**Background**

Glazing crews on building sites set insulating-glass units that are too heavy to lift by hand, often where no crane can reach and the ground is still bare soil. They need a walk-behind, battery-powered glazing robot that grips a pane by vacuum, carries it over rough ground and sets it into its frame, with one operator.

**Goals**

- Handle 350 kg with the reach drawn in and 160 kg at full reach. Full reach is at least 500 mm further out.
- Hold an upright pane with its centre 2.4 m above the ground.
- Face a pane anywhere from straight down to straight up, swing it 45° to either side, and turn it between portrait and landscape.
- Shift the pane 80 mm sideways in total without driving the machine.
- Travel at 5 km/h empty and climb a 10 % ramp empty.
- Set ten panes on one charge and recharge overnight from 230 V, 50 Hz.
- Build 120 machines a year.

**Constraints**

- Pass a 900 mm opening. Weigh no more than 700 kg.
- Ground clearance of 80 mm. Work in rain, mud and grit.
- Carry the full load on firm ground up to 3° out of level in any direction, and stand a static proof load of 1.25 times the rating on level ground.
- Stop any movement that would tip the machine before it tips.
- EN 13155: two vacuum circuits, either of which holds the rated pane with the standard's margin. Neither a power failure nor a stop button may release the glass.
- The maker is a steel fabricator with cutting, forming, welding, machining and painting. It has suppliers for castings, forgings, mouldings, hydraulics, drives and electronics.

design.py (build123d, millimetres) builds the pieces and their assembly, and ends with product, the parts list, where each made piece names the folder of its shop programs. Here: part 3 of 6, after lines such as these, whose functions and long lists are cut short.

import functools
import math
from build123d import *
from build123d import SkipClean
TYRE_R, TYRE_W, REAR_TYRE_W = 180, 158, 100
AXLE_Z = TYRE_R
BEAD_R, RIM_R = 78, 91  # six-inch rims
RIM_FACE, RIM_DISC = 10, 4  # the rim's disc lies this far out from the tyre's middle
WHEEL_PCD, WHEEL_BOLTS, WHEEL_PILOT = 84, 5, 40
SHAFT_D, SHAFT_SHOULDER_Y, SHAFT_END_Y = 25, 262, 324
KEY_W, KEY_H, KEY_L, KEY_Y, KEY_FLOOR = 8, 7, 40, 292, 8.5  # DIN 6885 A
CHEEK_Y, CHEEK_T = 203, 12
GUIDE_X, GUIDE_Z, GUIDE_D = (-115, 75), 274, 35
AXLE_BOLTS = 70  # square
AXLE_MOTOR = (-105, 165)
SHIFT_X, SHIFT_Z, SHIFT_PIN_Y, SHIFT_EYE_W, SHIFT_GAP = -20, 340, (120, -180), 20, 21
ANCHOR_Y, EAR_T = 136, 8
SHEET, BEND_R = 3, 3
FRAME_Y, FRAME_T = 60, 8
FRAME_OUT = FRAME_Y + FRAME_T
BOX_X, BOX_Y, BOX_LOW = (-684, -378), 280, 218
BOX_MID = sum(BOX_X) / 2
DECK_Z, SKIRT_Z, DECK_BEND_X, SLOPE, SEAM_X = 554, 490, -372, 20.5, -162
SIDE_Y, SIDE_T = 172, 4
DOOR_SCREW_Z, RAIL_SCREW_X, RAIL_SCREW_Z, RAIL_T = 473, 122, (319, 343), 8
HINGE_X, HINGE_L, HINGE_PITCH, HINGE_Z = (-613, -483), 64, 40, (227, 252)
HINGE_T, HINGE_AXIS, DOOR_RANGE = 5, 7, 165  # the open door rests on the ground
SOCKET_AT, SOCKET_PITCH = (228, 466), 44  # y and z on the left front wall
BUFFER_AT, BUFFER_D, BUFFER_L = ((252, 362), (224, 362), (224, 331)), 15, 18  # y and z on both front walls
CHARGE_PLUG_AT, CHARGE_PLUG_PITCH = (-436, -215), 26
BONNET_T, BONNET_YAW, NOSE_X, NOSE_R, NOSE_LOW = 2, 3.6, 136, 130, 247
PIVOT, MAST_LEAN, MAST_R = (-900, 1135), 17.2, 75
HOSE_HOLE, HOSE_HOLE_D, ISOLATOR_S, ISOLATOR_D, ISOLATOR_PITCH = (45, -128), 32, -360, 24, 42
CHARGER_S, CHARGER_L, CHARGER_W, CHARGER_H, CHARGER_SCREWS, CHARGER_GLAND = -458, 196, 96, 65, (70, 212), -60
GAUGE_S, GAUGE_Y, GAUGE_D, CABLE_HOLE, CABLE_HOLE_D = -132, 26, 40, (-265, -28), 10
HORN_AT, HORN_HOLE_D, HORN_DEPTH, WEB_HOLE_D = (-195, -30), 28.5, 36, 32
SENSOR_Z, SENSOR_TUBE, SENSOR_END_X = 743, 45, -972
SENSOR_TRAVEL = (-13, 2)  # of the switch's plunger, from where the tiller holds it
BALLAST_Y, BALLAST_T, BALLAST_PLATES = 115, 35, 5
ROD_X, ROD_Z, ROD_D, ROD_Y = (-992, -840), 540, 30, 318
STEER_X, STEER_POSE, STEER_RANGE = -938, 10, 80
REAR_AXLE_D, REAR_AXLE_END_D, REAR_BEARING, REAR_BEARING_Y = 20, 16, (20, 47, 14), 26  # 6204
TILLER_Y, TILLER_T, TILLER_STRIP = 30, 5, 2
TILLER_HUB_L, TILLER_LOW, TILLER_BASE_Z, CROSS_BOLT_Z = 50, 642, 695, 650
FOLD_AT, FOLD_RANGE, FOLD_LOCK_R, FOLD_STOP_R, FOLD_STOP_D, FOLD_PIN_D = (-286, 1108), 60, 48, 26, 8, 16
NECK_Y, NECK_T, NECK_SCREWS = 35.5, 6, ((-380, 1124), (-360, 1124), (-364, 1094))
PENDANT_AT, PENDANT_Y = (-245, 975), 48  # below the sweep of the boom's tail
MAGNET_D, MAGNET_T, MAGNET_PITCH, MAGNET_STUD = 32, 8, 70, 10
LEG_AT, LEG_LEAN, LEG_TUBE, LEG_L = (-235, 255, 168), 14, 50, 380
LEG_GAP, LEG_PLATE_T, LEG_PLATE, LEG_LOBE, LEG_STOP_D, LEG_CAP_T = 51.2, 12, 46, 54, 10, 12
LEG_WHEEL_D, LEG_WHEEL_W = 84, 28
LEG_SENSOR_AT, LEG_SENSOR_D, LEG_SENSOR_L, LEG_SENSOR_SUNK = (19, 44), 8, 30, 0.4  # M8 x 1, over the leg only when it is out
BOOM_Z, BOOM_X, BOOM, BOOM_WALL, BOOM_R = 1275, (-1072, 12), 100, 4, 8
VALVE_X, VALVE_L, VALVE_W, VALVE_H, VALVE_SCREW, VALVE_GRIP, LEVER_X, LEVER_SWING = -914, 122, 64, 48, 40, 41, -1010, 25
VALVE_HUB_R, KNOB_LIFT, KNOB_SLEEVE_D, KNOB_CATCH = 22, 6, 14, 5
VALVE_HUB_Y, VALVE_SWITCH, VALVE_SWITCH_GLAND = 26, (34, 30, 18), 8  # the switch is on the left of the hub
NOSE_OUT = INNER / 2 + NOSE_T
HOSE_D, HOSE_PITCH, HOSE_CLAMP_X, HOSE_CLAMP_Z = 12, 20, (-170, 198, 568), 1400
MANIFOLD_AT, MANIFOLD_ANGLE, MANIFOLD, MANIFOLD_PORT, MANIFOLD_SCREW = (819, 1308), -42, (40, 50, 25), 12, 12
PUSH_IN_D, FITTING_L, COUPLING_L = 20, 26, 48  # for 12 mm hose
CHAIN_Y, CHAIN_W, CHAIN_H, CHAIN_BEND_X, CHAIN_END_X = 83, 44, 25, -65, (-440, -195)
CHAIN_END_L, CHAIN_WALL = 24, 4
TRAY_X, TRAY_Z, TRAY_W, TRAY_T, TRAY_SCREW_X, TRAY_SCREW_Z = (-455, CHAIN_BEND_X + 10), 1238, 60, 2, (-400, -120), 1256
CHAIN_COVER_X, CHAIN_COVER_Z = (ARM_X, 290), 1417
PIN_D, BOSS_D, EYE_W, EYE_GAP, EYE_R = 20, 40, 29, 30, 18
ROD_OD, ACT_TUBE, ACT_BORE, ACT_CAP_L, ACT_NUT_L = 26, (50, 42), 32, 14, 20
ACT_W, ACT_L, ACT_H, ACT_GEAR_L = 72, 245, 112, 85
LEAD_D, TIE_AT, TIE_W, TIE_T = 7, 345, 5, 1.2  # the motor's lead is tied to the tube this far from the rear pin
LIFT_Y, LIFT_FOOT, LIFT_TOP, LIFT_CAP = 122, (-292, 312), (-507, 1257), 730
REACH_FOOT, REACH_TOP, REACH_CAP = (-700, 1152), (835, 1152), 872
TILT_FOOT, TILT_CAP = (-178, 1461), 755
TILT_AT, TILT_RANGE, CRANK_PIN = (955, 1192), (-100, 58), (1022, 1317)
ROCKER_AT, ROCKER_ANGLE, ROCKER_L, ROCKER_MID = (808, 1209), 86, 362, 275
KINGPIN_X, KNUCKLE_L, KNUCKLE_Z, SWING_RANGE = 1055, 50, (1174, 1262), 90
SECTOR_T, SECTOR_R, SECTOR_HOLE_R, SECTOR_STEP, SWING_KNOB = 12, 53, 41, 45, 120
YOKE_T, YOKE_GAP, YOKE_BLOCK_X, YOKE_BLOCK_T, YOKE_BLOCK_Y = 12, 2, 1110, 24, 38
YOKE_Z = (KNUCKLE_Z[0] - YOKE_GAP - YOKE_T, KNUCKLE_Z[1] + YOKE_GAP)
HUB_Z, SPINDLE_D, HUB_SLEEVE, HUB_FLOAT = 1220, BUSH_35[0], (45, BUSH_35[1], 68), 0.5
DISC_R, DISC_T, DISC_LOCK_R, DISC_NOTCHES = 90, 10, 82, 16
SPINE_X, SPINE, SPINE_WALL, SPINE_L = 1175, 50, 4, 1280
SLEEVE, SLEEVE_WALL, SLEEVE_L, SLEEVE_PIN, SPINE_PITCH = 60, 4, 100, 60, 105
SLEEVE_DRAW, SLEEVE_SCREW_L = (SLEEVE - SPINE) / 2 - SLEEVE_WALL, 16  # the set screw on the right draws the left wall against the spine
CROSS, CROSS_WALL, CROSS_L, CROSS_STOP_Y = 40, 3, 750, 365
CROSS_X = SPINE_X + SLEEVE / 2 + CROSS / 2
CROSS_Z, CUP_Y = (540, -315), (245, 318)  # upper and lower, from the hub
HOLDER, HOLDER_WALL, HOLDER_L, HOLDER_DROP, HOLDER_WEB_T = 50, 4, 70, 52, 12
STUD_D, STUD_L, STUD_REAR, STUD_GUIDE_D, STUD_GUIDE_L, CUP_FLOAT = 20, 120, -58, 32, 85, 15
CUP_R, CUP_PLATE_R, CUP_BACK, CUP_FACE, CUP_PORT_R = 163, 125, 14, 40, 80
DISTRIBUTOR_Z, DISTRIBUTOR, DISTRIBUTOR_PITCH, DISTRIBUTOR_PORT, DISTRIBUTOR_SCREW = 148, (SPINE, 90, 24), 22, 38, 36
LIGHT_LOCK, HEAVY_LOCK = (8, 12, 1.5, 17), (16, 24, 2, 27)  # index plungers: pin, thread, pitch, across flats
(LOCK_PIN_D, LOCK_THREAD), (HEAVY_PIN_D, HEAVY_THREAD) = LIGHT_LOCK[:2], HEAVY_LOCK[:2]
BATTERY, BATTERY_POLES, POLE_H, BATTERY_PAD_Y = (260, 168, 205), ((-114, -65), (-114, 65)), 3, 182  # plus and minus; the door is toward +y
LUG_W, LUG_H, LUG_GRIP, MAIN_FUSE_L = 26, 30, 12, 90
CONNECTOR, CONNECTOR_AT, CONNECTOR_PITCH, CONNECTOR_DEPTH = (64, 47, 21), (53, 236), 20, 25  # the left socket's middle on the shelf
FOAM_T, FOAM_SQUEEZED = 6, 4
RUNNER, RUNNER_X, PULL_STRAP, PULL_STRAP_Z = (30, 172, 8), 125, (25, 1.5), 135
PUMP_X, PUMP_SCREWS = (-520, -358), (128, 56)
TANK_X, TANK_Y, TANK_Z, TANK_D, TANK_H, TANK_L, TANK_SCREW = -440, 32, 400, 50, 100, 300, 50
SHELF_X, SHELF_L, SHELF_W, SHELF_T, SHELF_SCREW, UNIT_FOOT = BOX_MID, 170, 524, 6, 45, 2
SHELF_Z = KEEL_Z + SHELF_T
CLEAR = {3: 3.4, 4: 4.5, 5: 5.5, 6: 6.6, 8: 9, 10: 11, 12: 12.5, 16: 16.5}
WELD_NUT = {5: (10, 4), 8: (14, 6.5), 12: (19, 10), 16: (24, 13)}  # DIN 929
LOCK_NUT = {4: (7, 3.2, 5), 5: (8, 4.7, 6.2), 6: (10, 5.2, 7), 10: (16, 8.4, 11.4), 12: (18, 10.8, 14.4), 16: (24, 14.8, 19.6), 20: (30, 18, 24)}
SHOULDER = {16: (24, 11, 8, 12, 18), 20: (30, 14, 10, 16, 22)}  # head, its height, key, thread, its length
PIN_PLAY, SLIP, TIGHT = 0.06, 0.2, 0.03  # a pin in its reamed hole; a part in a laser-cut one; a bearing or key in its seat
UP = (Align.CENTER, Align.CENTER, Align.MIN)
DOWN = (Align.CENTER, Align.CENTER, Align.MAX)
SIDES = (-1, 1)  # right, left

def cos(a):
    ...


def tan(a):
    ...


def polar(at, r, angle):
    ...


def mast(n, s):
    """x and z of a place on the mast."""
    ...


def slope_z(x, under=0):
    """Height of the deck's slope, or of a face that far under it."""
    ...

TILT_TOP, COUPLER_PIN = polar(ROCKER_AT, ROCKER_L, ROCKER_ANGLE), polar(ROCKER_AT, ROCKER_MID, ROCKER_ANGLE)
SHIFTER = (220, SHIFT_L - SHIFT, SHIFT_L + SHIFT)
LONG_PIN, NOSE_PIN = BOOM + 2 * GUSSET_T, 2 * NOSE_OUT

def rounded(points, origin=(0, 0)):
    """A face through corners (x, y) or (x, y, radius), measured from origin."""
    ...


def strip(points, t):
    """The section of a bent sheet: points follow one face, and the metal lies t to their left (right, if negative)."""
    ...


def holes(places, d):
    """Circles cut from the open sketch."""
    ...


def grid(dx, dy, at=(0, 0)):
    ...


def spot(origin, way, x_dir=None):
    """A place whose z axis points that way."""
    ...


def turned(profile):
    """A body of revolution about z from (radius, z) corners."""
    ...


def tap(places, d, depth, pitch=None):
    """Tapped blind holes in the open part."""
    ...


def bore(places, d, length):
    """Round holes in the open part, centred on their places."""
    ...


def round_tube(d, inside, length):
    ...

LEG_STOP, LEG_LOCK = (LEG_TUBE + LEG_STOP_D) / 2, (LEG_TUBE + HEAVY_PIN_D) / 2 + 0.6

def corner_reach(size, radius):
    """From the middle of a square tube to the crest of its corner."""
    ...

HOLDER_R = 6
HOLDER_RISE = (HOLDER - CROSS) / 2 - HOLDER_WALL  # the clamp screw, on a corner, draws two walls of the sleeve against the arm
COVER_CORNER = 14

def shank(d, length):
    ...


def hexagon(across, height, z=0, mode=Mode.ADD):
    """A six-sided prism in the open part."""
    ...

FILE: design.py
@functools.cache
def shoulder_screw(d, length):
    head, height, key, thread, run = SHOULDER[d]
    r = (d - PIN_PLAY) / 2
    with BuildPart() as screw:
        add(turned([(0, height), (head / 2 - 1, height), (head / 2, height - 1), (head / 2, 0), (r, 0), (r, 0.5 - length), (r - 0.5, -length), (thread / 2, -length), *shank(thread, length + run)[1:]]))
        hexagon(key, height, 0.45 * height, Mode.SUBTRACT)
    return screw.part


@functools.cache
def lock_nut(d):
    across, height, total = LOCK_NUT[d]
    with BuildPart() as nut:
        hexagon(across, height)
        add(turned([(0, height), (0.47 * across, height), (0.4 * across, total), (0, total)]))
        Hole(d / 2)
    return nut.part


@functools.cache
def weld_nut(d):
    with BuildPart() as nut:
        hexagon(*WELD_NUT[d])
        Hole(d / 2)
    return nut.part


def thin_nut(d, across, height):
    with BuildPart() as nut:
        hexagon(across, height)
        Hole(d / 2)
    return nut.part


@functools.cache
def washer(inside, d, t):
    return round_tube(d, inside, t)


@functools.cache
def flanged_bush(inside, d, length, flange, t):
    """The flange stands on z = 0. The wrapped bush is larger than its seat d."""
    r = d / 2 + TIGHT
    return turned([(inside / 2, t), (flange / 2, t), (flange / 2, 0), (r, 0), (r, t - length + 0.5), (r - 0.3, t - length), (inside / 2, t - length)])


def bearing_rings(inside, d, width):
    band = 0.16 * (d - inside)
    return round_tube(inside + 2 * band, inside, width), turned([(inside / 2 + band + 0.2, 0.3), (d / 2 - band, 0.3), (d / 2 - band, 0), (d / 2, 0), (d / 2, width), (d / 2 - band, width), (d / 2 - band, width - 0.3), (inside / 2 + band + 0.2, width - 0.3)])


def block(size, at=(0, 0, 0), radius=0, mode=Mode.ADD):
    """A box in the open part that stands on at, with its upright edges rounded."""
    extrude(Pos(at) * rounded([(x, y, radius) for x, y in [grid(*size[:2])[k] for k in (0, 2, 3, 1)]]), amount=size[2], mode=mode)


def rod(d, start, way, length, mode=Mode.ADD):
    """A cylinder in the open part."""
    with Locations(spot(start, way)):
        Cylinder(d / 2, length, align=UP, mode=mode)


# Wheels and axle


def tyre(width, rows, blocks):
    """A turf tyre about z, with rows of staggered tread blocks."""
    w, bead, depth = width / 2, width / 2 - (21 if width > 120 else 10), 5
    edges = [w * 0.88 * (2 * k / rows - 1) for k in range(1, rows)]

    def crown(z):
        return TYRE_R - 7 * max(0, abs(z) - 12) ** 2 / (w - 12) ** 2

    grooves = [p for z in edges for p in ((crown(z), z - 2), (crown(z) - depth, z - 1.5), (crown(z) - depth, z + 1.5), (crown(z), z + 2))]
    outer = [(BEAD_R, bead - 9), (BEAD_R, bead), (RIM_R, bead), (RIM_R + 12, w - 4, 25), (135, w + 1, 120), (TYRE_R - 8, w - 3, 18)]
    inner = [(TYRE_R - 18, w - 14, 12), (RIM_R + 18, w - 14, 12), (RIM_R + 4, bead - 9)]
    face = [*[(p[0], -p[1], *p[2:]) for p in outer], *grooves, *outer[::-1], *inner[::-1], *[(p[0], -p[1], *p[2:]) for p in inner]]
    bounds = [-w - 2, *edges, w + 2]
    slots = []
    for k, (a, b) in enumerate(zip(bounds, bounds[1:])):
        floor = [(crown(z) - depth - 1 - 14 * (abs(z) > w), z) for z in (a, b)]
        if k in (0, rows - 1):
            floor.insert(1, (TYRE_R - 7 - depth, math.copysign(w - 12, a)))
        slot = Solid.revolve(Plane.XZ * rounded([*floor, (TYRE_R + 2, b + 0.3), (TYRE_R + 2, a + 0.3)]), 1.5, Axis.Z)
        slots += [place * slot for place in PolarLocations(0, blocks, 2 + (k + 1 + rows // 2) % 2 * 180 / blocks).local_locations]
    carcass = turned(face)
    with BuildPart() as body, SkipClean():
        add(carcass.cut(*slots), clean=False)
    return body.part


def make_front_tyre():
    return tyre(TYRE_W, 7, 32)


def make_rear_tyre():
    return tyre(REAR_TYRE_W, 5, 32)


def rim_half(bead):
    return [(BEAD_R, bead), (RIM_R, bead), (RIM_R, bead + 8, 2), (RIM_R - 5, bead + 8, 2), (RIM_R - 8, bead + 3), (BEAD_R - 3, bead + 3, 3)]


def make_front_rim():
    half, disc = rim_half(TYRE_W / 2 - 21), RIM_FACE + RIM_DISC
    with BuildPart() as rim:
        add(turned([*half, (BEAD_R - 3, 42, 3), (67, 38, 3), (67, 26, 3), (60, 22, 3), (58, disc, 3), (WHEEL_PILOT / 2, disc), (WHEEL_PILOT / 2, RIM_FACE), (BEAD_R - 3, RIM_FACE), *[(p[0], -p[1], *p[2:]) for p in half[::-1]]]))
        with PolarLocations(WHEEL_PCD / 2, WHEEL_BOLTS):
            Hole(CLEAR[10] / 2)
        rod(8, (*polar((0, 0), 66, 180 / WHEEL_BOLTS), 25), (*polar((0, 0), -0.4, 180 / WHEEL_BOLTS), 1), 28)  # the tyre's valve
    return rim.part


def make_rear_rim():
    end, seat = REAR_BEARING_Y + REAR_BEARING[2], (REAR_BEARING[1] - TIGHT / 2) / 2
    half = [*rim_half(REAR_TYRE_W / 2 - 10), (BEAD_R - 3, 24, 3), (64, 18, 3), (60, 2), (28, 2), (28, end), (seat, end), (seat, REAR_BEARING_Y), (seat - 3, REAR_BEARING_Y)]
    return turned([*half, *[(p[0], -p[1], *p[2:]) for p in half[::-1]]])


def make_transaxle():
    """Origin in the middle of the axle."""
    mx, mz = AXLE_MOTOR[0], AXLE_MOTOR[1] - AXLE_Z
    with BuildPart() as case:
        rod(56, (0, -CHEEK_Y, 0), (0, 1, 0), 2 * CHEEK_Y)
        rod(50, (0, -240, 0), (0, 1, 0), 480)
        rod(110, (0, -45, 0), (0, 1, 0), 90)
        with BuildSketch(Plane.XZ.offset(-12)):
            with Locations((mx / 2, mz / 2)):
                SlotCenterToCenter(math.hypot(mx, mz), 104, rotation=math.degrees(math.atan2(mz, mx)))
        extrude(amount=52)
        rod(98, (mx, 12, mz), (0, 1, 0), 135)
        rod(80, (mx, 147, mz), (0, 1, 0), 36)
        rod(28, (mx, 110, mz), (-1, 0, 0.3), 56)
        for s in SIDES:
            with BuildSketch(Plane.XZ.offset(s * (CHEEK_Y - 6))):
                RectangleRounded(AXLE_BOLTS + 22, AXLE_BOLTS + 22, 11)
                holes(grid(AXLE_BOLTS, AXLE_BOLTS), 10)
            extrude(amount=6, both=True)
            rod(30.1, (0, s * 180, 0), (0, s, 0), 61, Mode.SUBTRACT)
    return case.part


def make_axle_shaft():
    """z runs outward from the machine's middle."""
    with BuildPart() as shaft:
        add(turned([(0, 180), (15, 180), (15, SHAFT_SHOULDER_Y), (SHAFT_D / 2 - 0.01, SHAFT_SHOULDER_Y), (SHAFT_D / 2 - 0.01, SHAFT_END_Y - 1), (SHAFT_D / 2 - 1, SHAFT_END_Y), (0, SHAFT_END_Y)]))
        with BuildSketch(Plane.YZ.offset(KEY_FLOOR)):
            with Locations((0, KEY_Y)):
                SlotOverall(KEY_L, KEY_W - TIGHT, rotation=90)
        extrude(amount=KEY_H, mode=Mode.SUBTRACT)
        tap([(0, 0, SHAFT_END_Y)], 10, 22)
    return shaft.part


def make_wheel_key():
    with BuildPart() as key:
        with BuildSketch(Plane.YZ.offset(KEY_FLOOR)):
            with Locations((0, KEY_Y)):
                SlotOverall(KEY_L, KEY_W, rotation=90)
        extrude(amount=KEY_H)
    return key.part


def make_leg_wheel():
    r, w = LEG_WHEEL_D / 2, LEG_WHEEL_W
    return turned([(8.1, 0), (14, 0), (16, 4), (32, 4), (34, 1), (r, 1, 7), (r, w - 1, 7), (34, w - 1), (32, w - 4), (16, w - 4), (14, w), (8.1, w)])


# Screw actuators: x along the rod from the rear pin, y along the pins, the motor on the +z side


def tube_spigot(x, sense):
    """A necked end of the tube, by which the housing or the cap holds it."""
    with BuildPart() as spigot:
        rod(35, (x, 0, 0), (sense, 0, 0), 4)
        rod(38, (x + 4 * sense, 0, 0), (sense, 0, 0), 4)
        rod(ACT_BORE, (x, 0, 0), (sense, 0, 0), 8, Mode.SUBTRACT)
    return spigot.part


@functools.cache
def make_actuator_motor():
    start, (w, h) = 22, ACT_TUBE
    with BuildPart() as case:
        with BuildSketch(Plane.XZ):
            add(rounded([(start, -h / 2 - 8, 14), (ACT_GEAR_L, -h / 2 - 8), (ACT_GEAR_L, h / 2 + 12), (ACT_L, h / 2 + 12), (ACT_L, ACT_H, 8), (start, ACT_H, 32)]))
        extrude(amount=ACT_W / 2, both=True)
        with BuildSketch(Plane.YZ):
            add(rounded([(-ACT_W / 2, -h / 2 - 8, 16), (ACT_W / 2, -h / 2 - 8, 16), (ACT_W / 2, ACT_H, 26), (-ACT_W / 2, ACT_H, 26)]))
        extrude(amount=ACT_L, mode=Mode.INTERSECT)
        block((14, w - 10, 13), (ACT_L - 9, 0, h / 2))
        with BuildSketch(Plane.XZ):
            add(rounded([(-EYE_R, -EYE_R, EYE_R), (start + 1, -EYE_R), (start + 1, EYE_R), (-EYE_R, EYE_R, EYE_R)]))
            holes([(0, 0)], PIN_D)
        extrude(amount=EYE_W / 2, both=True)
        rod(16, (ACT_L, 0, 58), (1, 0, 0), 10)
        add(tube_spigot(ACT_GEAR_L, -1), mode=Mode.SUBTRACT)
    return case.part


def actuator_tube(cap, shortest, longest):
    """The extruded tube; the screw's nut stops on the floor of its bore."""
    floor = cap - ACT_CAP_L - ACT_NUT_L - (longest - shortest)
    with BuildPart() as tube:
        with BuildSketch(Plane.YZ.offset(ACT_GEAR_L)):
            RectangleRounded(*ACT_TUBE, 7)
        extrude(amount=cap - ACT_CAP_L - ACT_GEAR_L)
        add([tube_spigot(ACT_GEAR_L, -1), tube_spigot(cap - ACT_CAP_L, 1)])
        rod(ACT_BORE, (floor, 0, 0), (1, 0, 0), cap, Mode.SUBTRACT)
    return tube.part


@functools.cache
def make_actuator_cap():
    """The rod's guide and wiper; its outer face is x = 0."""
    with BuildPart() as cap:
        with BuildSketch(Plane.YZ):
            RectangleRounded(ACT_TUBE[0] + 2, ACT_TUBE[1] + 2, 8)
            holes([(0, 0)], ROD_OD + 0.1)
        extrude(amount=-ACT_CAP_L)
        add(tube_spigot(-ACT_CAP_L, 1), mode=Mode.SUBTRACT)
    return cap.part


def actuator_rod(cap, shortest, longest):
    """Origin in the rod's eye."""
    nut = cap - ACT_CAP_L - longest
    with BuildPart() as piston:
        rod(ROD_OD, (nut, 0, 0), (1, 0, 0), -nut - 12)
        rod(ACT_BORE - 0.1, (nut, 0, 0), (-1, 0, 0), ACT_NUT_L)
        rod(2 * EYE_R, (0, -EYE_W / 2, 0), (0, 1, 0), EYE_W)
        bore([spot((0, 0, 0), (0, 1, 0))], PIN_D, 2 * EYE_W)
    return piston.part


def make_cable_tie():
    """Round the tube and the lead that lies against its +y side."""
    y, z = (size / 2 for size in ACT_TUBE)

    def loop(off):
        peak = y + LEAD_D + off
        return Plane.YZ * rounded([(-y - off, -z - off, 7 + off), (y + off, -z - off, 7 + off), (y + off, -12), (peak, -4), (peak, 4), (y + off, 12), (y + off, z + off, 7 + off), (-y - off, z + off, 7 + off)])

    with BuildPart() as tie:
        extrude(loop(TIE_T), amount=TIE_W)
        extrude(loop(0), amount=TIE_W, mode=Mode.SUBTRACT)
    return tie.part


def make_shift_actuator():
    cap, shortest, longest = SHIFTER
    with BuildPart() as case:
        with BuildSketch(Plane.YZ.offset(20)):
            add(rounded([(-28, -26, 14), (28, -26, 14), (28, 100, 26), (-28, 100, 26)]))
        extrude(amount=45)
        rod(54, (65, 0, 72), (1, 0, 0), 105)
        rod(38, (65, 0, 0), (1, 0, 0), cap - 65)
        with BuildSketch(Plane.XZ):
            add(rounded([(-13, -13, 13), (21, -13), (21, 13), (-13, 13, 13)]))
            holes([(0, 0)], 10 + SLIP)
        extrude(amount=SHIFT_EYE_W / 2, both=True)
        rod(26, (cap - ACT_CAP_L, 0, 0), (-1, 0, 0), longest - shortest + ACT_NUT_L, Mode.SUBTRACT)
        rod(19.1, (cap, 0, 0), (-1, 0, 0), ACT_CAP_L, Mode.SUBTRACT)
    return case.part


def make_shift_rod():
    nut = SHIFTER[0] - ACT_CAP_L - SHIFTER[2]
    with BuildPart() as piston:
        rod(19, (nut, 0, 0), (1, 0, 0), -nut - 7)
        rod(25.9, (nut, 0, 0), (-1, 0, 0), ACT_NUT_L)
        rod(26, (0, -SHIFT_EYE_W / 2, 0), (0, 1, 0), SHIFT_EYE_W)
        bore([spot((0, 0, 0), (0, 1, 0))], 10 + SLIP, 2 * SHIFT_EYE_W)
    return piston.part


# Index plungers: thread length, how far the pin stands out, stroke, barrel length, size. They are pulled along +z.
# With the rated pane swung out and tilted flat, the swing plunger's pin bears 26 kN: 130 MPa in shear, 520 in bending.
LOCK_NUT_H = WELD_NUT[LOCK_THREAD][1]
FOLD_PLUNGER, ARM_PLUNGER = (LOCK_NUT_H + NECK_T, 5.5, 8, 16, LIGHT_LOCK), (LOCK_NUT_H + SLEEVE_WALL, 8, 10, 18, LIGHT_LOCK)
TURN_PLUNGER = (YOKE_BLOCK_T + 5, 10, 12, 22, LIGHT_LOCK)
LEG_PLUNGER, SWING_PLUNGER = (LEG_PLATE_T, 19, 20, 28, HEAVY_LOCK), (YOKE_T, YOKE_GAP + SECTOR_T, 20, 45, HEAVY_LOCK)
PULL_KNOB_L, STAR_KNOB_R, LEVER_HUB_R = 19, 25, 9


def plunger_body(thread, out, stroke, barrel, size):
    pin, d, _, across = size
    with BuildPart() as body:
        rod(d, (0, 0, 0), (0, 0, -1), thread)
        hexagon(across, d / 2)
        rod(pin + 7, (0, 0, 0), (0, 0, 1), barrel)
        Hole(pin / 2 + 0.05)
        rod(pin + 3, (0, 0, 2), (0, 0, 1), 4 + stroke, Mode.SUBTRACT)
    return body.part


def plunger_pin(thread, out, stroke, barrel, size, grip):
    r, tip = size[0] / 2, -thread - out
    with BuildPart() as pin:
        add(turned([(0, tip), (r - 0.6, tip), (r, tip + 0.6), (r, 2), (r + 1.4, 2), (r + 1.4, 6), (r, 6), (r, barrel + 3), (0, barrel + 3)]))
        if grip == "lever":
            rod(2 * r + 7, (0, 0, barrel + 0.5), (0, 0, 1), 11)
            rod(9, (0, 0, barrel + 6), (1, 0, 0), 70)
        elif grip == "ball":
            with Locations((0, 0, barrel + 17)):
                Sphere(16)
        elif grip == "rod":
            rod(10, (0, 0, barrel), (0, 0, 1), SWING_KNOB - barrel)
            with Locations((0, 0, SWING_KNOB)):
                Sphere(15)
        else:
            add(turned([(0, barrel + 0.5), (7, barrel + 0.5), (7, barrel + 8), (12, barrel + 11, 3), (12, barrel + PULL_KNOB_L, 6), (0, barrel + PULL_KNOB_L)]))
    return pin.part


def star_knob(d, length):
    """DIN 6336, 50 across; its stud points down from z = 0."""
    with BuildPart() as knob:
        add(turned([(0, 32), (STAR_KNOB_R, 32, 5), (STAR_KNOB_R, 20, 3), (9, 14), (9, 0), *shank(d, length)]))
        with PolarLocations(28, 7):
            Cylinder(8, 32, align=UP, mode=Mode.SUBTRACT)
    return knob.part


def clamp_lever(d, length):
    """An adjustable hand lever; its stud points down from z = 0."""
    with BuildPart() as lever:
        add(turned([(0, 28), (LEVER_HUB_R, 28, 3), (LEVER_HUB_R, 10), (7, 8), (7, 0), *shank(d, length)]))
        with BuildSketch(Plane.XZ):
            add(rounded([(0, 16), (62, 36, 3), (60, 44, 3), (0, 27)]))
        extrude(amount=5, both=True)
    return lever.part


# Suction pads: z points at the glass from the back of the boss


def make_pad_plate():
    with BuildPart() as plate:
        add(turned([(0, 0), (24, 0), (26, CUP_BACK - 4), (60, CUP_BACK), (CUP_PLATE_R, CUP_BACK), (CUP_PLATE_R, CUP_BACK + 14), (0, CUP_BACK + 14)]))
        rod(16, (0, 0, 0), (0, 0, 1), 24, Mode.SUBTRACT)
        rod(20, (CUP_PORT_R, 0, CUP_BACK), (0, 0, -1), 24)
        rod(PUSH_IN_D - 1, (CUP_PORT_R, 0, 0), (1, 0, 0), FITTING_L)
        rod(HOSE_D, (CUP_PORT_R + FITTING_L, 0, 0), (-1, 0, 0), 16, Mode.SUBTRACT)
        rod(8, (CUP_PORT_R, 0, -4), (0, 0, 1), 40, Mode.SUBTRACT)
        rod(8, (CUP_PORT_R, 0, 0), (1, 0, 0), FITTING_L, Mode.SUBTRACT)
    return plate.part


def make_pad_seal():
    top = CUP_BACK + 14
    return turned([(CUP_PLATE_R, CUP_BACK), (CUP_PLATE_R + 14, CUP_BACK), (CUP_R - 0.2, top - 5), (CUP_R - 0.2, CUP_FACE, COVER_CORNER), (CUP_PLATE_R + 10, CUP_FACE), (CUP_PLATE_R - 12, top + 5), (CUP_PLATE_R - 12, top), (CUP_PLATE_R, top)])


# Vacuum parts


def make_vacuum_pump():
    with BuildPart() as pump:
        block((PUMP_SCREWS[0] + 12, PUMP_SCREWS[1] + 12, 4), radius=6)
        bore(grid(*PUMP_SCREWS), CLEAR[4], 12)
        block((46, 46, 72), (34, 0, 4), 8)
        block((50, 50, 12), (34, 0, 76), 6)
        rod(52, (-56, 0, 29), (1, 0, 0), 70)
        rod(10, (34, 0, 82), (1, 0, 0), 36)
    return pump.part


def make_reservoir():
    """Along x."""
    with BuildPart() as tank:
        with BuildSketch(Plane.YZ):
            SlotOverall(TANK_H, TANK_D, rotation=90)
        extrude(amount=TANK_L / 2, both=True)
        for s in SIDES:
            rod(14, (s * TANK_SCREW, 0, 0), (0, 1, 0), FRAME_Y - TANK_Y)
            rod(6, (s * TANK_SCREW, FRAME_Y - TANK_Y, 0), (0, -1, 0), 11, Mode.SUBTRACT)
            rod(10, (TANK_L / 2, 0, s * 12.5), (-1, 0, 0), 9, Mode.SUBTRACT)
            rod(8, (-TANK_L / 2, 0, s * (TANK_H / 2 - 8)), (-1, 0, 0), 8)
        rod(12, (-TANK_L / 2, 0, 0), (-1, 0, 0), 14)
    return tank.part


def fitting(d, length, passage=6):
    """A part that screws into an M10 x 1 port at z = 0."""
    with BuildPart() as body:
        rod(10, (0, 0, 0), (0, 0, -1), 7)
        hexagon(14, 6)
        add(turned([(0, 6), (d / 2, 6), (d / 2, length, 2), (0, length)]))
        if passage:
            Hole(passage / 2)
    return body.part


def make_check_valve():
    """The bowl of its filter and water trap hangs toward +x.."""
    with BuildPart() as valve:
        add(fitting(18, 40))
        rod(16, (6, 0, 24), (1, 0, 0), 34)
    return valve.part


def make_gauge():
    return turned([(0, 4), (18, 4), (18, 6), (22, 6, 2), (22, 0), (GAUGE_D / 2, 0), (GAUGE_D / 2, -24), (5, -24), (5, -36), (0, -36)])

def make_hand_valve():
    """Two circuits on one lever, which stands upright while the pads hold. Origin under the middle of the block."""
    lever, axis = LEVER_X - VALVE_X, VALVE_H / 2
    with BuildPart() as valve:
        with BuildSketch(Plane.YZ):
            add(rounded([(-VALVE_W / 2, 0), (VALVE_W / 2, 0), (VALVE_W / 2, VALVE_H, 10), (-VALVE_W / 2, VALVE_H, 10)]))
        extrude(amount=VALVE_L / 2, both=True)
        rod(26, (lever, 0, axis), (1, 0, 0), -lever)
        block((2 * VALVE_HUB_R, 2 * VALVE_HUB_Y, axis - 2), (lever, 0, 2))
        rod(2 * VALVE_HUB_R, (lever, -VALVE_HUB_Y, axis), (0, 1, 0), 2 * VALVE_HUB_Y)
        block((24, 76, 26), (lever - 40, 0, axis - 13), 5)
        rod(22, (lever, 0, axis), (-1, 0, 0), 40)
        for s in SIDES:
            rod(16, (0, s * 14, axis), (1, 0, 0), VALVE_L / 2 + 16)
            rod(CLEAR[4], (s * VALVE_SCREW, 0, 0), (0, 0, 1), VALVE_H, Mode.SUBTRACT)
            rod(8, (s * VALVE_SCREW, 0, VALVE_GRIP), (0, 0, 1), VALVE_H, Mode.SUBTRACT)
        rod(KNOB_SLEEVE_D + SLIP, (lever, 0, axis + VALVE_HUB_R - KNOB_CATCH - 0.5), (0, 0, 1), VALVE_H, Mode.SUBTRACT)
        rod(20.1, (lever, -8.05, axis), (0, 1, 0), 16.1, Mode.SUBTRACT)
        with BuildSketch(Plane.XZ):
            add(rounded([(lever - 4, axis), (lever - 4, VALVE_H), (lever + 4 / cos(LEVER_SWING) + axis * tan(LEVER_SWING), VALVE_H), (lever + 4 / cos(LEVER_SWING), axis)]))
        extrude(amount=4.1, both=True, mode=Mode.SUBTRACT)
    return valve.part


def make_valve_switch():
    """A cam switch on the lever's shaft, closed only at release.."""
    with BuildPart() as switch:
        block(VALVE_SWITCH, radius=4)
        rod(12, (0, 0, VALVE_SWITCH[2]), (0, 0, 1), VALVE_SWITCH_GLAND)
    return switch.part


def make_valve_lever():
    with BuildPart() as lever:
        rod(20, (0, -8, 0), (0, 1, 0), 16)
        rod(8, (0, 0, 0), (0, 0, 1), 40)
        rod(10.8, (0, 0, 40), (0, 0, 1), 4)
    return lever.part


def make_valve_knob():
    """A spring holds its sleeve down in the valve's hub: the pane is let go only by lifting the knob and then swinging the lever."""
    with BuildPart() as knob:
        with Locations((0, 0, 47)):
            Sphere(15)
        rod(KNOB_SLEEVE_D, (0, 0, VALVE_HUB_R - KNOB_CATCH), (0, 0, 1), 25)
        rod(8.1, (0, 0, 0), (0, 0, 1), 40, Mode.SUBTRACT)
        rod(11, (0, 0, 40 - KNOB_LIFT), (0, 0, 1), 4 + KNOB_LIFT, Mode.SUBTRACT)
    return knob.part


def make_hose_clamp():
    with BuildPart() as clamp:
        block((32, HOSE_PITCH + HOSE_D + 6, 18), radius=3)
        bore([spot((0, s * HOSE_PITCH / 2, 9), (1, 0, 0)) for s in SIDES], HOSE_D + SLIP, 40)
        Hole(CLEAR[5] / 2)
    return clamp.part


def distributor_port(s, row):
    """On the right (s = -1) or left side; the rows count from below."""
    return -s * DISTRIBUTOR_PORT, (row - 1.5) * DISTRIBUTOR_PITCH, DISTRIBUTOR[2] / 2


def make_distributor():
    """On the back of the spine. Both inlets and the left pads' outlets are on its left, the right pads' on its right; so no hose reaches back to the swing plunger."""
    with BuildPart() as body:
        block(DISTRIBUTOR, radius=3)
        for s, rows in zip(SIDES, (2, 4)):
            for row in range(rows):
                rod(PUSH_IN_D, distributor_port(s, row), (s, 0, 0), 16)
                rod(HOSE_D, distributor_port(s, row), (s, 0, 0), 18, Mode.SUBTRACT)
        bore([(0, s * DISTRIBUTOR_SCREW) for s in SIDES], CLEAR[4], 3 * DISTRIBUTOR[2])
    return body.part


def make_hose_tie():
    """Round the two feed hoses, which run along x."""
    with BuildPart() as tie:
        with BuildSketch(Plane.YZ):
            SlotCenterToCenter(HOSE_D, HOSE_D + 2 * TIE_T)
            SlotCenterToCenter(HOSE_D, HOSE_D, mode=Mode.SUBTRACT)
        extrude(amount=TIE_W / 2, both=True)
        block((TIE_W + 2, 6, 6), (0, -HOSE_D - 3.5, -3), 1)
    return tie.part


def make_drag_chain():
    """x and z as in the machine, about the chain's middle plane."""
    low, high = TRAY_Z, CHAIN_COVER_Z
    r, mid, wall = (high - low) / 2, (high + low) / 2, CHAIN_WALL

    def run(inset):
        far = CHAIN_BEND_X + r - inset
        return strip([(CHAIN_END_X[0] + CHAIN_END_L, low + inset), (far, low + inset, r - inset), (far, high - inset, r - inset), (CHAIN_END_X[1] + CHAIN_END_L, high - inset)], CHAIN_H - 2 * inset)

    with BuildPart() as chain:
        extrude(Plane.XZ * run(0), amount=CHAIN_W / 2, both=True)
        extrude(Plane.XZ * run(wall), amount=CHAIN_W / 2 - wall, both=True, mode=Mode.SUBTRACT)
        with BuildSketch(Plane.XZ):
            with Locations([(x, low + CHAIN_H / 2) for x in range(CHAIN_END_X[0] + 45, CHAIN_BEND_X, 30)]):
                Rectangle(14, CHAIN_H + 2)
            with Locations((CHAIN_BEND_X, mid)):
                with PolarLocations(r - CHAIN_H / 2, 8, -78.75, 180):
                    Rectangle(CHAIN_H + 4, 14)
        extrude(amount=CHAIN_W / 2 - wall, both=True, mode=Mode.SUBTRACT)
    return chain.part


def make_chain_end():
    """The chain's end bracket, with its screw's hole at the origin."""
    with BuildPart() as end:
        block((CHAIN_END_L, CHAIN_W, CHAIN_H))
        block((CHAIN_END_L, CHAIN_W - 2 * CHAIN_WALL, CHAIN_H - 2 * CHAIN_WALL), (0, 0, CHAIN_WALL), mode=Mode.SUBTRACT)
        rod(4, (0, 0, 0), (0, 0, 1), CHAIN_WALL, Mode.SUBTRACT)
    return end.part


# Electrics


def make_battery():
    """Both poles are M6 inserts at one end.."""
    top = BATTERY[2] + POLE_H
    with BuildPart() as battery:
        block(BATTERY, radius=6)
        for pole in BATTERY_POLES:
            rod(18, (*pole, top), (0, 0, -1), POLE_H)
            rod(6, (*pole, top), (0, 0, -1), 12, Mode.SUBTRACT)
    return battery.part


def pole_lug(length):
    """An insulated terminal, that long toward +y."""
    with BuildPart() as lug:
        block((LUG_W, length, LUG_H), (0, (length - LUG_W) / 2, 0), 4)
        with Locations((0, 0, LUG_H)):
            CounterBoreHole(CLEAR[6] / 2, 5.5, LUG_H - LUG_GRIP)
    return lug.part


def connector_nose():
    with BuildPart() as nose:
        block((CONNECTOR_DEPTH, CONNECTOR[1] - 6, CONNECTOR[2] - 6), ((CONNECTOR_DEPTH - CONNECTOR[0]) / 2, 0, 3))
    return nose.part


def make_battery_socket():
    """Its mouth looks toward -x.."""
    with BuildPart() as socket:
        block(CONNECTOR, radius=3)
        add(connector_nose(), mode=Mode.SUBTRACT)
        bore([(x, 0) for x in (0, CONNECTOR_PITCH)], CLEAR[4], 3 * CONNECTOR[2])
    return socket.part


def make_battery_plug():
    """Origin as its socket's.."""
    with BuildPart() as plug:
        block((CONNECTOR[0] - CONNECTOR_DEPTH, *CONNECTOR[1:]), (CONNECTOR_DEPTH / 2 - CONNECTOR[0], 0, 0), 3)
        add(connector_nose())
    return plug.part


def make_battery_strap():
    """Goes round the battery, and stands off it as a grip on the door's side, which is +y.."""
    (width, t), x, y = PULL_STRAP, BATTERY[0] / 2, BATTERY[1] / 2

    def loop(off):
        return rounded([(-x - off, -y - off, 6 + off), (x + off, -y - off, 6 + off), (x + off, y + off, 6 + off), (60, y + off), (45, y + 9 + off), (-45, y + 9 + off), (-60, y + off), (-x - off, y + off, 6 + off)])

    with BuildPart() as strap:
        extrude(loop(t), amount=width)
        extrude(loop(0), amount=width, mode=Mode.SUBTRACT)
    return strap.part


def make_battery_pad():
    """Under the shelf."""
    with BuildPart() as pad:
        Box(60, 30, 12, align=DOWN)
    return pad.part


def make_battery_buffer():
    """Keeps the battery from shifting forward.."""
    with BuildPart() as buffer:
        add(turned([(0, 0), (BUFFER_D / 2, 0), (BUFFER_D / 2, BUFFER_L, 3), (0, BUFFER_L)]))
        rod(5, (0, 0, 0), (0, 0, 1), 9, Mode.SUBTRACT)
    return buffer.part


def make_door_foam():
    with BuildPart() as foam:
        Box(2 * RAIL_SCREW_X - 20, 30, FOAM_T, align=DOWN)
    return foam.part


def terminal_at(size, terminals, k):
    return (k - (terminals - 1) / 2) * size[0] / terminals, 0, size[2] + 6


def module(size, terminals, pitch):
    """A bought electric unit on a foot with two screw holes, and a row of terminals on top.."""
    with BuildPart() as unit:
        block((pitch + 10, size[1], UNIT_FOOT), radius=4)
        block(size, radius=3)
        bore([(s * pitch / 2, 0) for s in SIDES], CLEAR[4], 9)
        for k in range(terminals):
            rod(8, terminal_at(size, terminals, k), (0, 0, -1), 6)
    return unit.part


def make_charger():
    """y runs along the mast; the cooling ribs lie across it."""
    with BuildPart() as charger:
        block((CHARGER_W, CHARGER_SCREWS[1] + 12, 3), radius=6)
        with BuildSketch(Plane.YZ):
            add(rounded([(-CHARGER_L / 2, 0), (CHARGER_L / 2, 0), (CHARGER_L / 2 - 5, CHARGER_H, 10), (5 - CHARGER_L / 2, CHARGER_H, 10)]))
        extrude(amount=CHARGER_W / 2, both=True)
        with BuildSketch(Plane.XY.offset(CHARGER_H)):
            with GridLocations(0, 8, 1, 21):
                Rectangle(CHARGER_W, 4)
        extrude(amount=-9, mode=Mode.SUBTRACT)
        bore(grid(*CHARGER_SCREWS), CLEAR[4], 9)
        rod(15, (0, CHARGER_GLAND, 0), (0, 0, -1), 10)
        block((12, 32, 24), (CHARGER_W / 2, CHARGER_GLAND, 14), 2)  # the capped IEC 60320 C14 inlet
    return charger.part


def key_shank():
    with BuildPart() as stem:
        rod(10, (0, 0, 4), (0, 0, 1), 22)
        block((18, 4, 4), (0, 0, 8))
    return stem.part


def make_isolator():
    with BuildPart() as switch:
        add(turned([(0, -50), (ISOLATOR_D / 2, -50), (ISOLATOR_D / 2, 0), (28, 0), (28, 4), (14, 4), (13, 26, 3), (0, 26)]))
        add(key_shank(), mode=Mode.SUBTRACT)
        bore([(s * ISOLATOR_PITCH / 2, 0) for s in SIDES], CLEAR[5], 12)
    return switch.part


def make_isolator_key():
    with BuildPart() as key:
        add(key_shank())
        rod(14, (0, 0, 26), (0, 0, 1), 12)
        with BuildSketch(Plane.XZ):
            add(rounded([(-10, 36), (10, 36), (24, 60, 6), (-24, 60, 6)]))
        extrude(amount=4, both=True)
    return key.part


def make_emergency_stop():
    return turned([(0, 28), (19, 28, 6), (19, 16), (9, 14), (9, 8), (14, 8), (14, 0), (11.1, 0), (11.1, -44), (0, -44)])


def make_horn():
    """A panel sounder in a ring of flashing lamps.."""
    r = (HORN_HOLE_D - 0.3) / 2
    return turned([(0, 6), (6, 6), (6, 12), (17, 12, 4), (17, 4), (20, 4), (20, 0), (r, 0), (r, -HORN_DEPTH), (0, -HORN_DEPTH)])


SENSOR_NUT_Z, SENSOR_LOCK_NUT, SENSOR_ADJUST = SENSOR_Z + SENSOR_TUBE / 2 + WELD_NUT[16][1], (16, 24, 8), 4
SENSOR_SEAT_Z = SENSOR_NUT_Z + SENSOR_LOCK_NUT[2] + SENSOR_ADJUST
SENSOR_NECK, SENSOR_TIP, SENSOR_COLLAR, SENSOR_TOP = 33, TILLER_BASE_Z - SENSOR_SEAT_Z, -56, 81


def make_overload_switch():
    """Screwed into the sensor arm by its M16 x 1.5 neck, set with a test weight and locked. Its plunger follows the tiller down as the rear wheel is unloaded."""
    with BuildPart() as switch:
        block((30, 30, SENSOR_TOP - 26), (0, 0, 12), 3)
        hexagon(22, 12)
        rod(16, (0, 0, 0), (0, 0, -1), SENSOR_NECK)
        rod(12, (0, 0, 0), (0, 0, -1), -SENSOR_TIP - 12)
        rod(16, (0, 0, SENSOR_TOP), (0, 0, -1), 14)
        rod(7.1, (0, 0, SENSOR_COLLAR), (0, 0, -1), -SENSOR_TIP, Mode.SUBTRACT)
        rod(9.6, (0, 0, SENSOR_COLLAR + SENSOR_TRAVEL[0]), (0, 0, 1), 3 + SENSOR_TRAVEL[1] - SENSOR_TRAVEL[0], Mode.SUBTRACT)
    return switch.part


def make_overload_plunger():
    return turned([(0, SENSOR_TIP), (3.5, SENSOR_TIP, 1.5), (3.5, SENSOR_COLLAR), (4.7, SENSOR_COLLAR), (4.7, SENSOR_COLLAR + 3), (0, SENSOR_COLLAR + 3)])


HEAD_ROWS = [(-394, 35.5, 1082, 1142), (-430, 44, 1080, 1154), (-490, 56, 1078, 1163), (-550, 62, 1078, 1168), (-606, 58, 1080, 1163)]  # u, half width, under, top
HANDLE = [(-408, 24, 1112), (-452, 105, 1092), (-505, 165, 1078), (-565, 180, 1080), (-606, 150, 1098), (-614, 108, 1112)]
THROTTLE_AT, THROTTLE_Y = (-570, 1138), 64
KEY_PAD_PLACE = Pos(-440, 0, 1148) * Rot(0, 9, 0)
ROCKER_SWITCH_PLACES = [Pos(-498, s * 56, 1114) * Rot(90, 0, 0) * Rot(0, 0, 25) for s in SIDES]


def make_key_pad():
    with BuildPart() as pad:
        block((56, 36, 12), radius=10)
        fillet(pad.faces().sort_by(Axis.Z)[-1].edges(), 3)
    return pad.part


def make_rocker_switch():
    with BuildPart() as switch:
        block((40, 14, 12), (0, 0, -6), 5)
    return switch.part


def make_tiller_head():
    """u and z as on the tiller."""
    with BuildPart() as head:
        for u, half, low, high in HEAD_ROWS:
            with BuildSketch(Plane.YZ.offset(u)):
                with Locations((0, (low + high) / 2)):
                    RectangleRounded(2 * half, high - low, 0.3 * (high - low))
        loft()
        with BuildSketch(Plane.XZ):
            add(rounded([(-398, 1084), (-351, 1084, 6), (-351, 1140, 6), (-398, 1140)]))
        extrude(amount=NECK_Y, both=True)
        rod(22, (THROTTLE_AT[0], -THROTTLE_Y, THROTTLE_AT[1]), (0, 1, 0), 2 * THROTTLE_Y)
        bore([spot((u, 0, z), (0, 1, 0)) for u, z in NECK_SCREWS], 6, 2 * NECK_Y)
        for s in SIDES:
            path = Edge.make_spline([(u, s * y, z) for u, y, z in [*HANDLE, (-592, 44, 1095)]])
            sweep(Plane(path @ 0, z_dir=path % 0) * Face(Wire.make_circle(14)), path=path)
        add([KEY_PAD_PLACE * make_key_pad(), *[place * make_rocker_switch() for place in ROCKER_SWITCH_PLACES]], mode=Mode.SUBTRACT)
    return head.part


def make_belly_switch():
    u, half, low, high = HEAD_ROWS[-1]
    with BuildPart() as button:
        with BuildSketch(Plane.XZ):
            add(rounded([(u, low + 2), (u, high), (u - 54, high - 4, 18), (u - 56, low, 18)]))
        extrude(amount=half - 22, both=True)
        fillet(button.edges().filter_by(lambda e: e.center().X < u - 1 and abs(e.center().Y) > 1), 10)
    return button.part


def make_throttle():
    """A thumb butterfly; z points away from the head."""
    with BuildPart() as wing:
        with BuildSketch():
            add(rounded([(-28, 9, 8), (-28, -9, 8), (28, -18, 12), (28, 18, 12)]))
        extrude(amount=30)
        fillet(wing.faces().sort_by(Axis.Z)[-1].edges(), 5)
    return wing.part


def pendant_neck():
    with BuildPart() as neck:
        block((44, 38, 10), (0, PENDANT_Y, -15), 6)
        block((50, 44, 4), (0, PENDANT_Y, -5), 6)
    return neck.part


def make_pendant_head():
    """Origin on the face of the upper of its two magnets, which look toward -y."""
    with BuildPart() as head:
        block((62, 56, 115), (0, PENDANT_Y, -15), 8)
        rod(MAGNET_D, (0, MAGNET_T, 0), (0, 1, 0), PENDANT_Y - MAGNET_T - 26)
        rod(6, (0, MAGNET_T, 0), (0, 1, 0), MAGNET_STUD + 2, Mode.SUBTRACT)
        rod(30, (0, PENDANT_Y, 100), (0, 0, 1), 12)
        add(pendant_neck(), mode=Mode.SUBTRACT)
    return head.part


def make_pendant():
    with BuildPart() as body:
        add(pendant_neck())
        block((58, 52, 185), (0, PENDANT_Y, -200), 12)
        rod(MAGNET_D, (0, MAGNET_T, -MAGNET_PITCH), (0, 1, 0), PENDANT_Y - MAGNET_T - 24)
        rod(6, (0, MAGNET_T, -MAGNET_PITCH), (0, 1, 0), MAGNET_STUD + 2, Mode.SUBTRACT)
        rod(18, (0, PENDANT_Y, -200), (0, 0, -1), 22)
        for z in range(-175, -20, 32):
            for s in SIDES:
                rod(16, (s * 12, PENDANT_Y + 26, z), (0, 1, 0), 3)
    return body.part


def make_pendant_magnet():
    with BuildPart() as magnet:
        rod(MAGNET_D, (0, 0, 0), (0, 0, 1), MAGNET_T)
        rod(6, (0, 0, 0), (0, 0, -1), MAGNET_STUD)
    return magnet.part


def make_pendant_socket():
    with BuildPart() as socket:
        block((SOCKET_PITCH + 12, 34, 3), radius=4)
        block((32, 30, 48), radius=4)
        rod(20, (0, 0, 0), (0, 0, -1), 10)
        bore([(s * SOCKET_PITCH / 2, 0) for s in SIDES], CLEAR[4], 9)
    return socket.part


def make_charge_plug():
    with BuildPart() as plug:
        block((70, CHARGE_PLUG_PITCH + 12, 16), radius=3)
        block((24, CHARGE_PLUG_PITCH + 4, 10), (26, 0, 3), mode=Mode.SUBTRACT)
        bore([(0, s * CHARGE_PLUG_PITCH / 2) for s in SIDES], CLEAR[4], 40)
        rod(13, (-24, 0, 0), (0, 0, -1), 5)  # the lead's boot
    return plug.part


def hinge_leaf(s):
    """Origin on the door's face, under the pin. s = 1: the door's leaf, with the middle knuckle; s = -1: the frame's, with the pin."""
    row, third = (HINGE_Z[1] - HINGE_Z[0]) / 2, HINGE_L / 3
    middle, outer = [-third / 2], [-HINGE_L / 2, third / 2]
    with BuildPart() as leaf:
        block((HINGE_L, row + 6, HINGE_T), (0, s * (row / 2 + 4), 0), 2)
        for x in middle if s > 0 else outer:
            rod(11, (x, 0, HINGE_AXIS), (1, 0, 0), third)
        for x in outer if s > 0 else middle:
            rod(11.4, (x - 0.1, 0, HINGE_AXIS), (1, 0, 0), third + 0.2, Mode.SUBTRACT)
        rod(5.1 if s > 0 else 5, (-HINGE_L / 2, 0, HINGE_AXIS), (1, 0, 0), HINGE_L, Mode.SUBTRACT if s > 0 else Mode.ADD)
        bore([(e * HINGE_PITCH / 2, s * row) for e in SIDES], CLEAR[5], 12)
    return leaf.part


def grommet(hole, inside, t):
    """With no inside it is a blanking plug."""
    r = hole / 2
    return turned([(inside / 2, -2), (r - 1, -2), (r + 1.2, 0), (r, 0), (r, t), (r + 4, t), (r + 4, t + 2, 1), (inside / 2, t + 2)])


# Placing

PLACES, BODY_OF, SHAPES = {}, {}, {}
X, Y, Z = (1, 0, 0), (0, 1, 0), (0, 0, 1)


def fit(name, piece, body, *places):
    """Copies of a piece. body: the body of all, or one for each."""
    for k, place in enumerate(places):
        copy = f"{name}-{k + 1}"
        PLACES[copy], SHAPES[copy], BODY_OF[copy] = place, place * piece, body if isinstance(body, str) else body[k]
    return [SHAPES[copy] for copy in copies(name)]


def copies(*names):
    """All copies of these pieces; the name of one copy stands for itself."""
    return [copy for name in names for copy in PLACES if name in (copy, copy.rpartition("-")[0])]


def point(place, *at):
    return [round(v, 3) for v in (place * Pos(*at)).position]


def way(place, *along):
    return [round(v, 5) for v in ((place * Pos(*(along or Z))).position - place.position).normalized()]


def side(y, t, at=(0, 0), angle=0):
    """An upright plate between y and y + t, drawn as the right side is seen."""
    return Pos(at[0], y + t, at[1]) * Rot(90, 0, 0) * Rot(0, 0, angle)


def pair(y, t, at=(0, 0), angle=0):
    """Two such plates, right and left, with their inner faces y from the middle."""
    return [side(-y - t, t, at, angle), side(y, t, at, angle)]


def out(at, y, s):
    """On the right (s = -1) or left side, pointing outward."""
    return spot((at[0], s * y, at[1]), (0, s, 0), X)


def both(at, y):
    return [out(at, y, s) for s in SIDES]


def across(x, z=0, s=1):
    """A plate from x forward, drawn with y to its right; s = -1 turns it over to the right side."""
    return spot((x, 0, z), X, Y) if s > 0 else spot((x, 0, z), (-1, 0, 0), (0, -1, 0))


def lengthwise(x):
    """A boom tube from x forward."""
    return spot((x, 0, BOOM_Z), X, Y)


def up(places, z):
    return [place * Pos(0, 0, z) for place in places]


def far_end(places, length):
    return [place * spot((0, 0, -length), (0, 0, -1), X) for place in places]


def heading(a, b):
    return math.degrees(math.atan2(b[1] - a[1], b[0] - a[0]))


def aim(foot, top, y, roll=0):
    """An actuator from foot toward top; with roll 180 its motor lies under it, or ahead of it."""
    return Pos(foot[0], y, foot[1]) * Rot(0, -heading(foot, top), 0) * Rot(roll, 0, 0)


if __name__ == "__main__":
    NAMES = ("right", "left")
    MAST = Pos(PIVOT[0], 0, PIVOT[1]) * Rot(0, -MAST_LEAN, 0)
    FRONT_COVER, REAR_COVER = MAST * Pos(MAST_R, 0, 0), MAST * Pos(-MAST_R, 0, 0) * Rot(0, 0, 180)
    CHARGER = FRONT_COVER * spot((0, 0, CHARGER_S), X, Y)
    ISOLATOR = out(mast(0, ISOLATOR_S), FRAME_OUT, -1) * Rot(0, 0, 90 + MAST_LEAN)
    SEAM = Pos(SEAM_X, 0, slope_z(SEAM_X)) * Rot(0, SLOPE, 0)
    CHEEKS = [Pos(SEAM_X, s * SIDE_Y, 0) * Rot(0, 0, -s * BONNET_YAW) for s in SIDES]
    SHELF = Pos(SHELF_X, 0, SHELF_Z)
    STEER = Pos(STEER_X, 0, 0) * Rot(0, 0, STEER_POSE)
    WHEELS = both((0, AXLE_Z), 0)
    LEGS = [Pos(LEG_AT[0], s * LEG_AT[1], LEG_AT[2]) * Rot(-s * LEG_LEAN, 0, 0) for s in SIDES]
    LEG_ENDS = [leg * spot((-LEG_L, 0, 0), (-1, 0, 0), Z) for leg in LEGS]
    LEG_LOCKS = [leg * Pos(-LEG_LOCK, s * LEG_LOCK, LEG_GAP / 2 + LEG_PLATE_T) * Rot(0, 0, 180) for leg, s in zip(LEGS, SIDES)]
    LIFTS = [aim(LIFT_FOOT, LIFT_TOP, s * LIFT_Y, 180) for s in SIDES]
    REACHER, TILTER = aim(REACH_FOOT, REACH_TOP, 0, 180), aim(TILT_FOOT, TILT_TOP, 0)
    SHIFTER_AT = spot((SHIFT_X, SHIFT_PIN_Y[0], SHIFT_Z), (-1, 0, 0), (0, -1, 0))
    MANIFOLD_PLACE = out(MANIFOLD_AT, NOSE_OUT, -1) * Rot(0, 0, MANIFOLD_ANGLE)
    HUB = Pos(SPINE_X, 0, HUB_Z)
    ARMS = [Pos(CROSS_X, 0, HUB_Z + z) * Rot(180 * (z > 0), 0, 0) for z in CROSS_Z]  # upper, lower
    HOLDERS = [arm * Pos(0, s * y * (-1 if z > 0 else 1), 0) for arm, y, z in zip(ARMS, CUP_Y, CROSS_Z) for s in SIDES]
    STUDS = [holder * spot((STUD_REAR, 0, -HOLDER_DROP), X, Z) for holder in HOLDERS]
    CUPS = [cup * Rot(0, 0, port) for cup, port in zip(up(STUDS, STUD_L), (0, 90, 0, 0))]
    ARM_NUTS = [out((SPINE_X, HUB_Z + z - math.copysign(SLEEVE_PIN, z)), SLEEVE / 2 - s * SLEEVE_DRAW, s) for z in CROSS_Z for s in SIDES]
    HOLDER_CORNERS = [holder * Rot(0, -45, 0) for holder in HOLDERS]
    HOLDER_NUTS = up(HOLDER_CORNERS, corner_reach(HOLDER, HOLDER_R) + HOLDER_RISE / cos(45))
    HOLDER_CLAMPS = up(HOLDER_CORNERS, corner_reach(CROSS, 2 * CROSS_WALL) + 20)
    SWING_LOCK, TURN_LOCK = Pos(KINGPIN_X + SECTOR_HOLE_R, 0, YOKE_Z[1] + YOKE_T), spot((YOKE_BLOCK_X, 0, HUB_Z - DISC_LOCK_R), (-1, 0, 0), Z)
    FOLD_LOCK = STEER * out((FOLD_AT[0], FOLD_AT[1] - FOLD_LOCK_R), NECK_Y + NECK_T + LOCK_NUT_H, -1)
    PENDANT = STEER * Pos(PENDANT_AT[0], TILLER_Y + TILLER_T, PENDANT_AT[1])
    TANKS = [Pos(TANK_X, s * TANK_Y, TANK_Z) * Rot(90 - 90 * s, 0, 0) for s in SIDES]
    SOCKET_PLACE = spot((BOX_X[1], *SOCKET_AT), X, Y)
    DISTRIBUTOR_PLACE = HUB * spot((-SPINE / 2, 0, DISTRIBUTOR_Z), (-1, 0, 0), (0, -1, 0))
    CONNECTORS = [SHELF * Rot(0, 0, 90 - 90 * s) * Pos(*CONNECTOR_AT) for s in SIDES]

    wheels, legs, leg_wheels, leg_locks = ([f"{n} {part}" for n in NAMES] for part in ("wheel", "leg", "leg wheel", "leg lock"))
    lift_cases, lift_rods = ([f"{n} lift {part}" for n in NAMES] for part in ("case", "rod"))
    pads, holders, clamps = ([f"{level} {n} {part}" for level in ("upper", "lower") for n in NAMES] for part in ("pad", "holder", "clamp"))
    arms, arm_locks, arm_clamps = ([f"{level} {part}" for level in ("upper", "lower")] for part in ("arm", "arm lock", "arm clamp"))
    doors, door_screws = [f"{n} door" for n in NAMES], [f"{n} {end} door screw" for end in ("rear", "front") for n in NAMES]
    shift_pins = [Pos(SHIFT_X, y, SHIFT_Z + SHIFT_GAP / 2 + EAR_T) for y in SHIFT_PIN_Y]
    shift_ears = [SHIFT_Z - SHIFT_GAP / 2 - EAR_T, SHIFT_Z + SHIFT_GAP / 2]
    bar_ends = [p for x in GUIDE_X for p in both((x, GUIDE_Z), CHEEK_Y + CHEEK_T)]
    leg_pins = up(LEGS, LEG_GAP / 2 + LEG_PLATE_T)
    leg_sensors = [leg * Pos(LEG_SENSOR_AT[0], s * LEG_SENSOR_AT[1], LEG_GAP / 2) for leg, s in zip(LEGS, SIDES)]
    boom_pin = [out(PIVOT, FRAME_OUT + FRAME_T, -1)]
    long_pins = [out(REACH_FOOT, LONG_PIN / 2, -1), Pos(KINGPIN_X, 0, YOKE_Z[1] + YOKE_T)]
    nose_pins = [out(p, NOSE_OUT, -1) for p in (REACH_TOP, TILT_FOOT, ROCKER_AT, TILT_AT)]
    fold_pin = [STEER * out(FOLD_AT, NECK_Y + NECK_T, -1)]
    pin_ends = [*far_end(leg_pins, LEG_GAP + 2 * LEG_PLATE_T), *far_end(boom_pin, 2 * (FRAME_OUT + FRAME_T)), *far_end(long_pins, LONG_PIN), *far_end(nose_pins, NOSE_PIN)]
    pin_bodies = ["chassis"] * 3 + ["boom", "yoke"] + ["inner boom"] * 4
    ballast_at = (sum(ROD_X) / 2, ROD_Z)
    ballast_places = {s: [spot((ballast_at[0], s * (BALLAST_Y + k * BALLAST_T), ROD_Z), (0, s, 0), (-s, 0, 0)) for k in range(BALLAST_PLATES)] for s in SIDES}
    collars = [p for x in ROD_X for p in both((x, ROD_Z), BALLAST_Y + BALLAST_PLATES * BALLAST_T)]
    hinges = [out((x, sum(HINGE_Z) / 2), BOX_Y, s) * Rot(0, 0, 90 + 90 * s) for x in HINGE_X for s in SIDES]
    hinge_screws = [h * Pos(x, y, HINGE_T) for h in hinges for x, y in grid(HINGE_PITCH, HINGE_Z[1] - HINGE_Z[0])]
    hinge_bodies = [body for door in doors * 2 for body in ("chassis", door) * 2]
    rails = both((BOX_MID, sum(RAIL_SCREW_Z) / 2), BOX_Y - SHEET - RAIL_T)
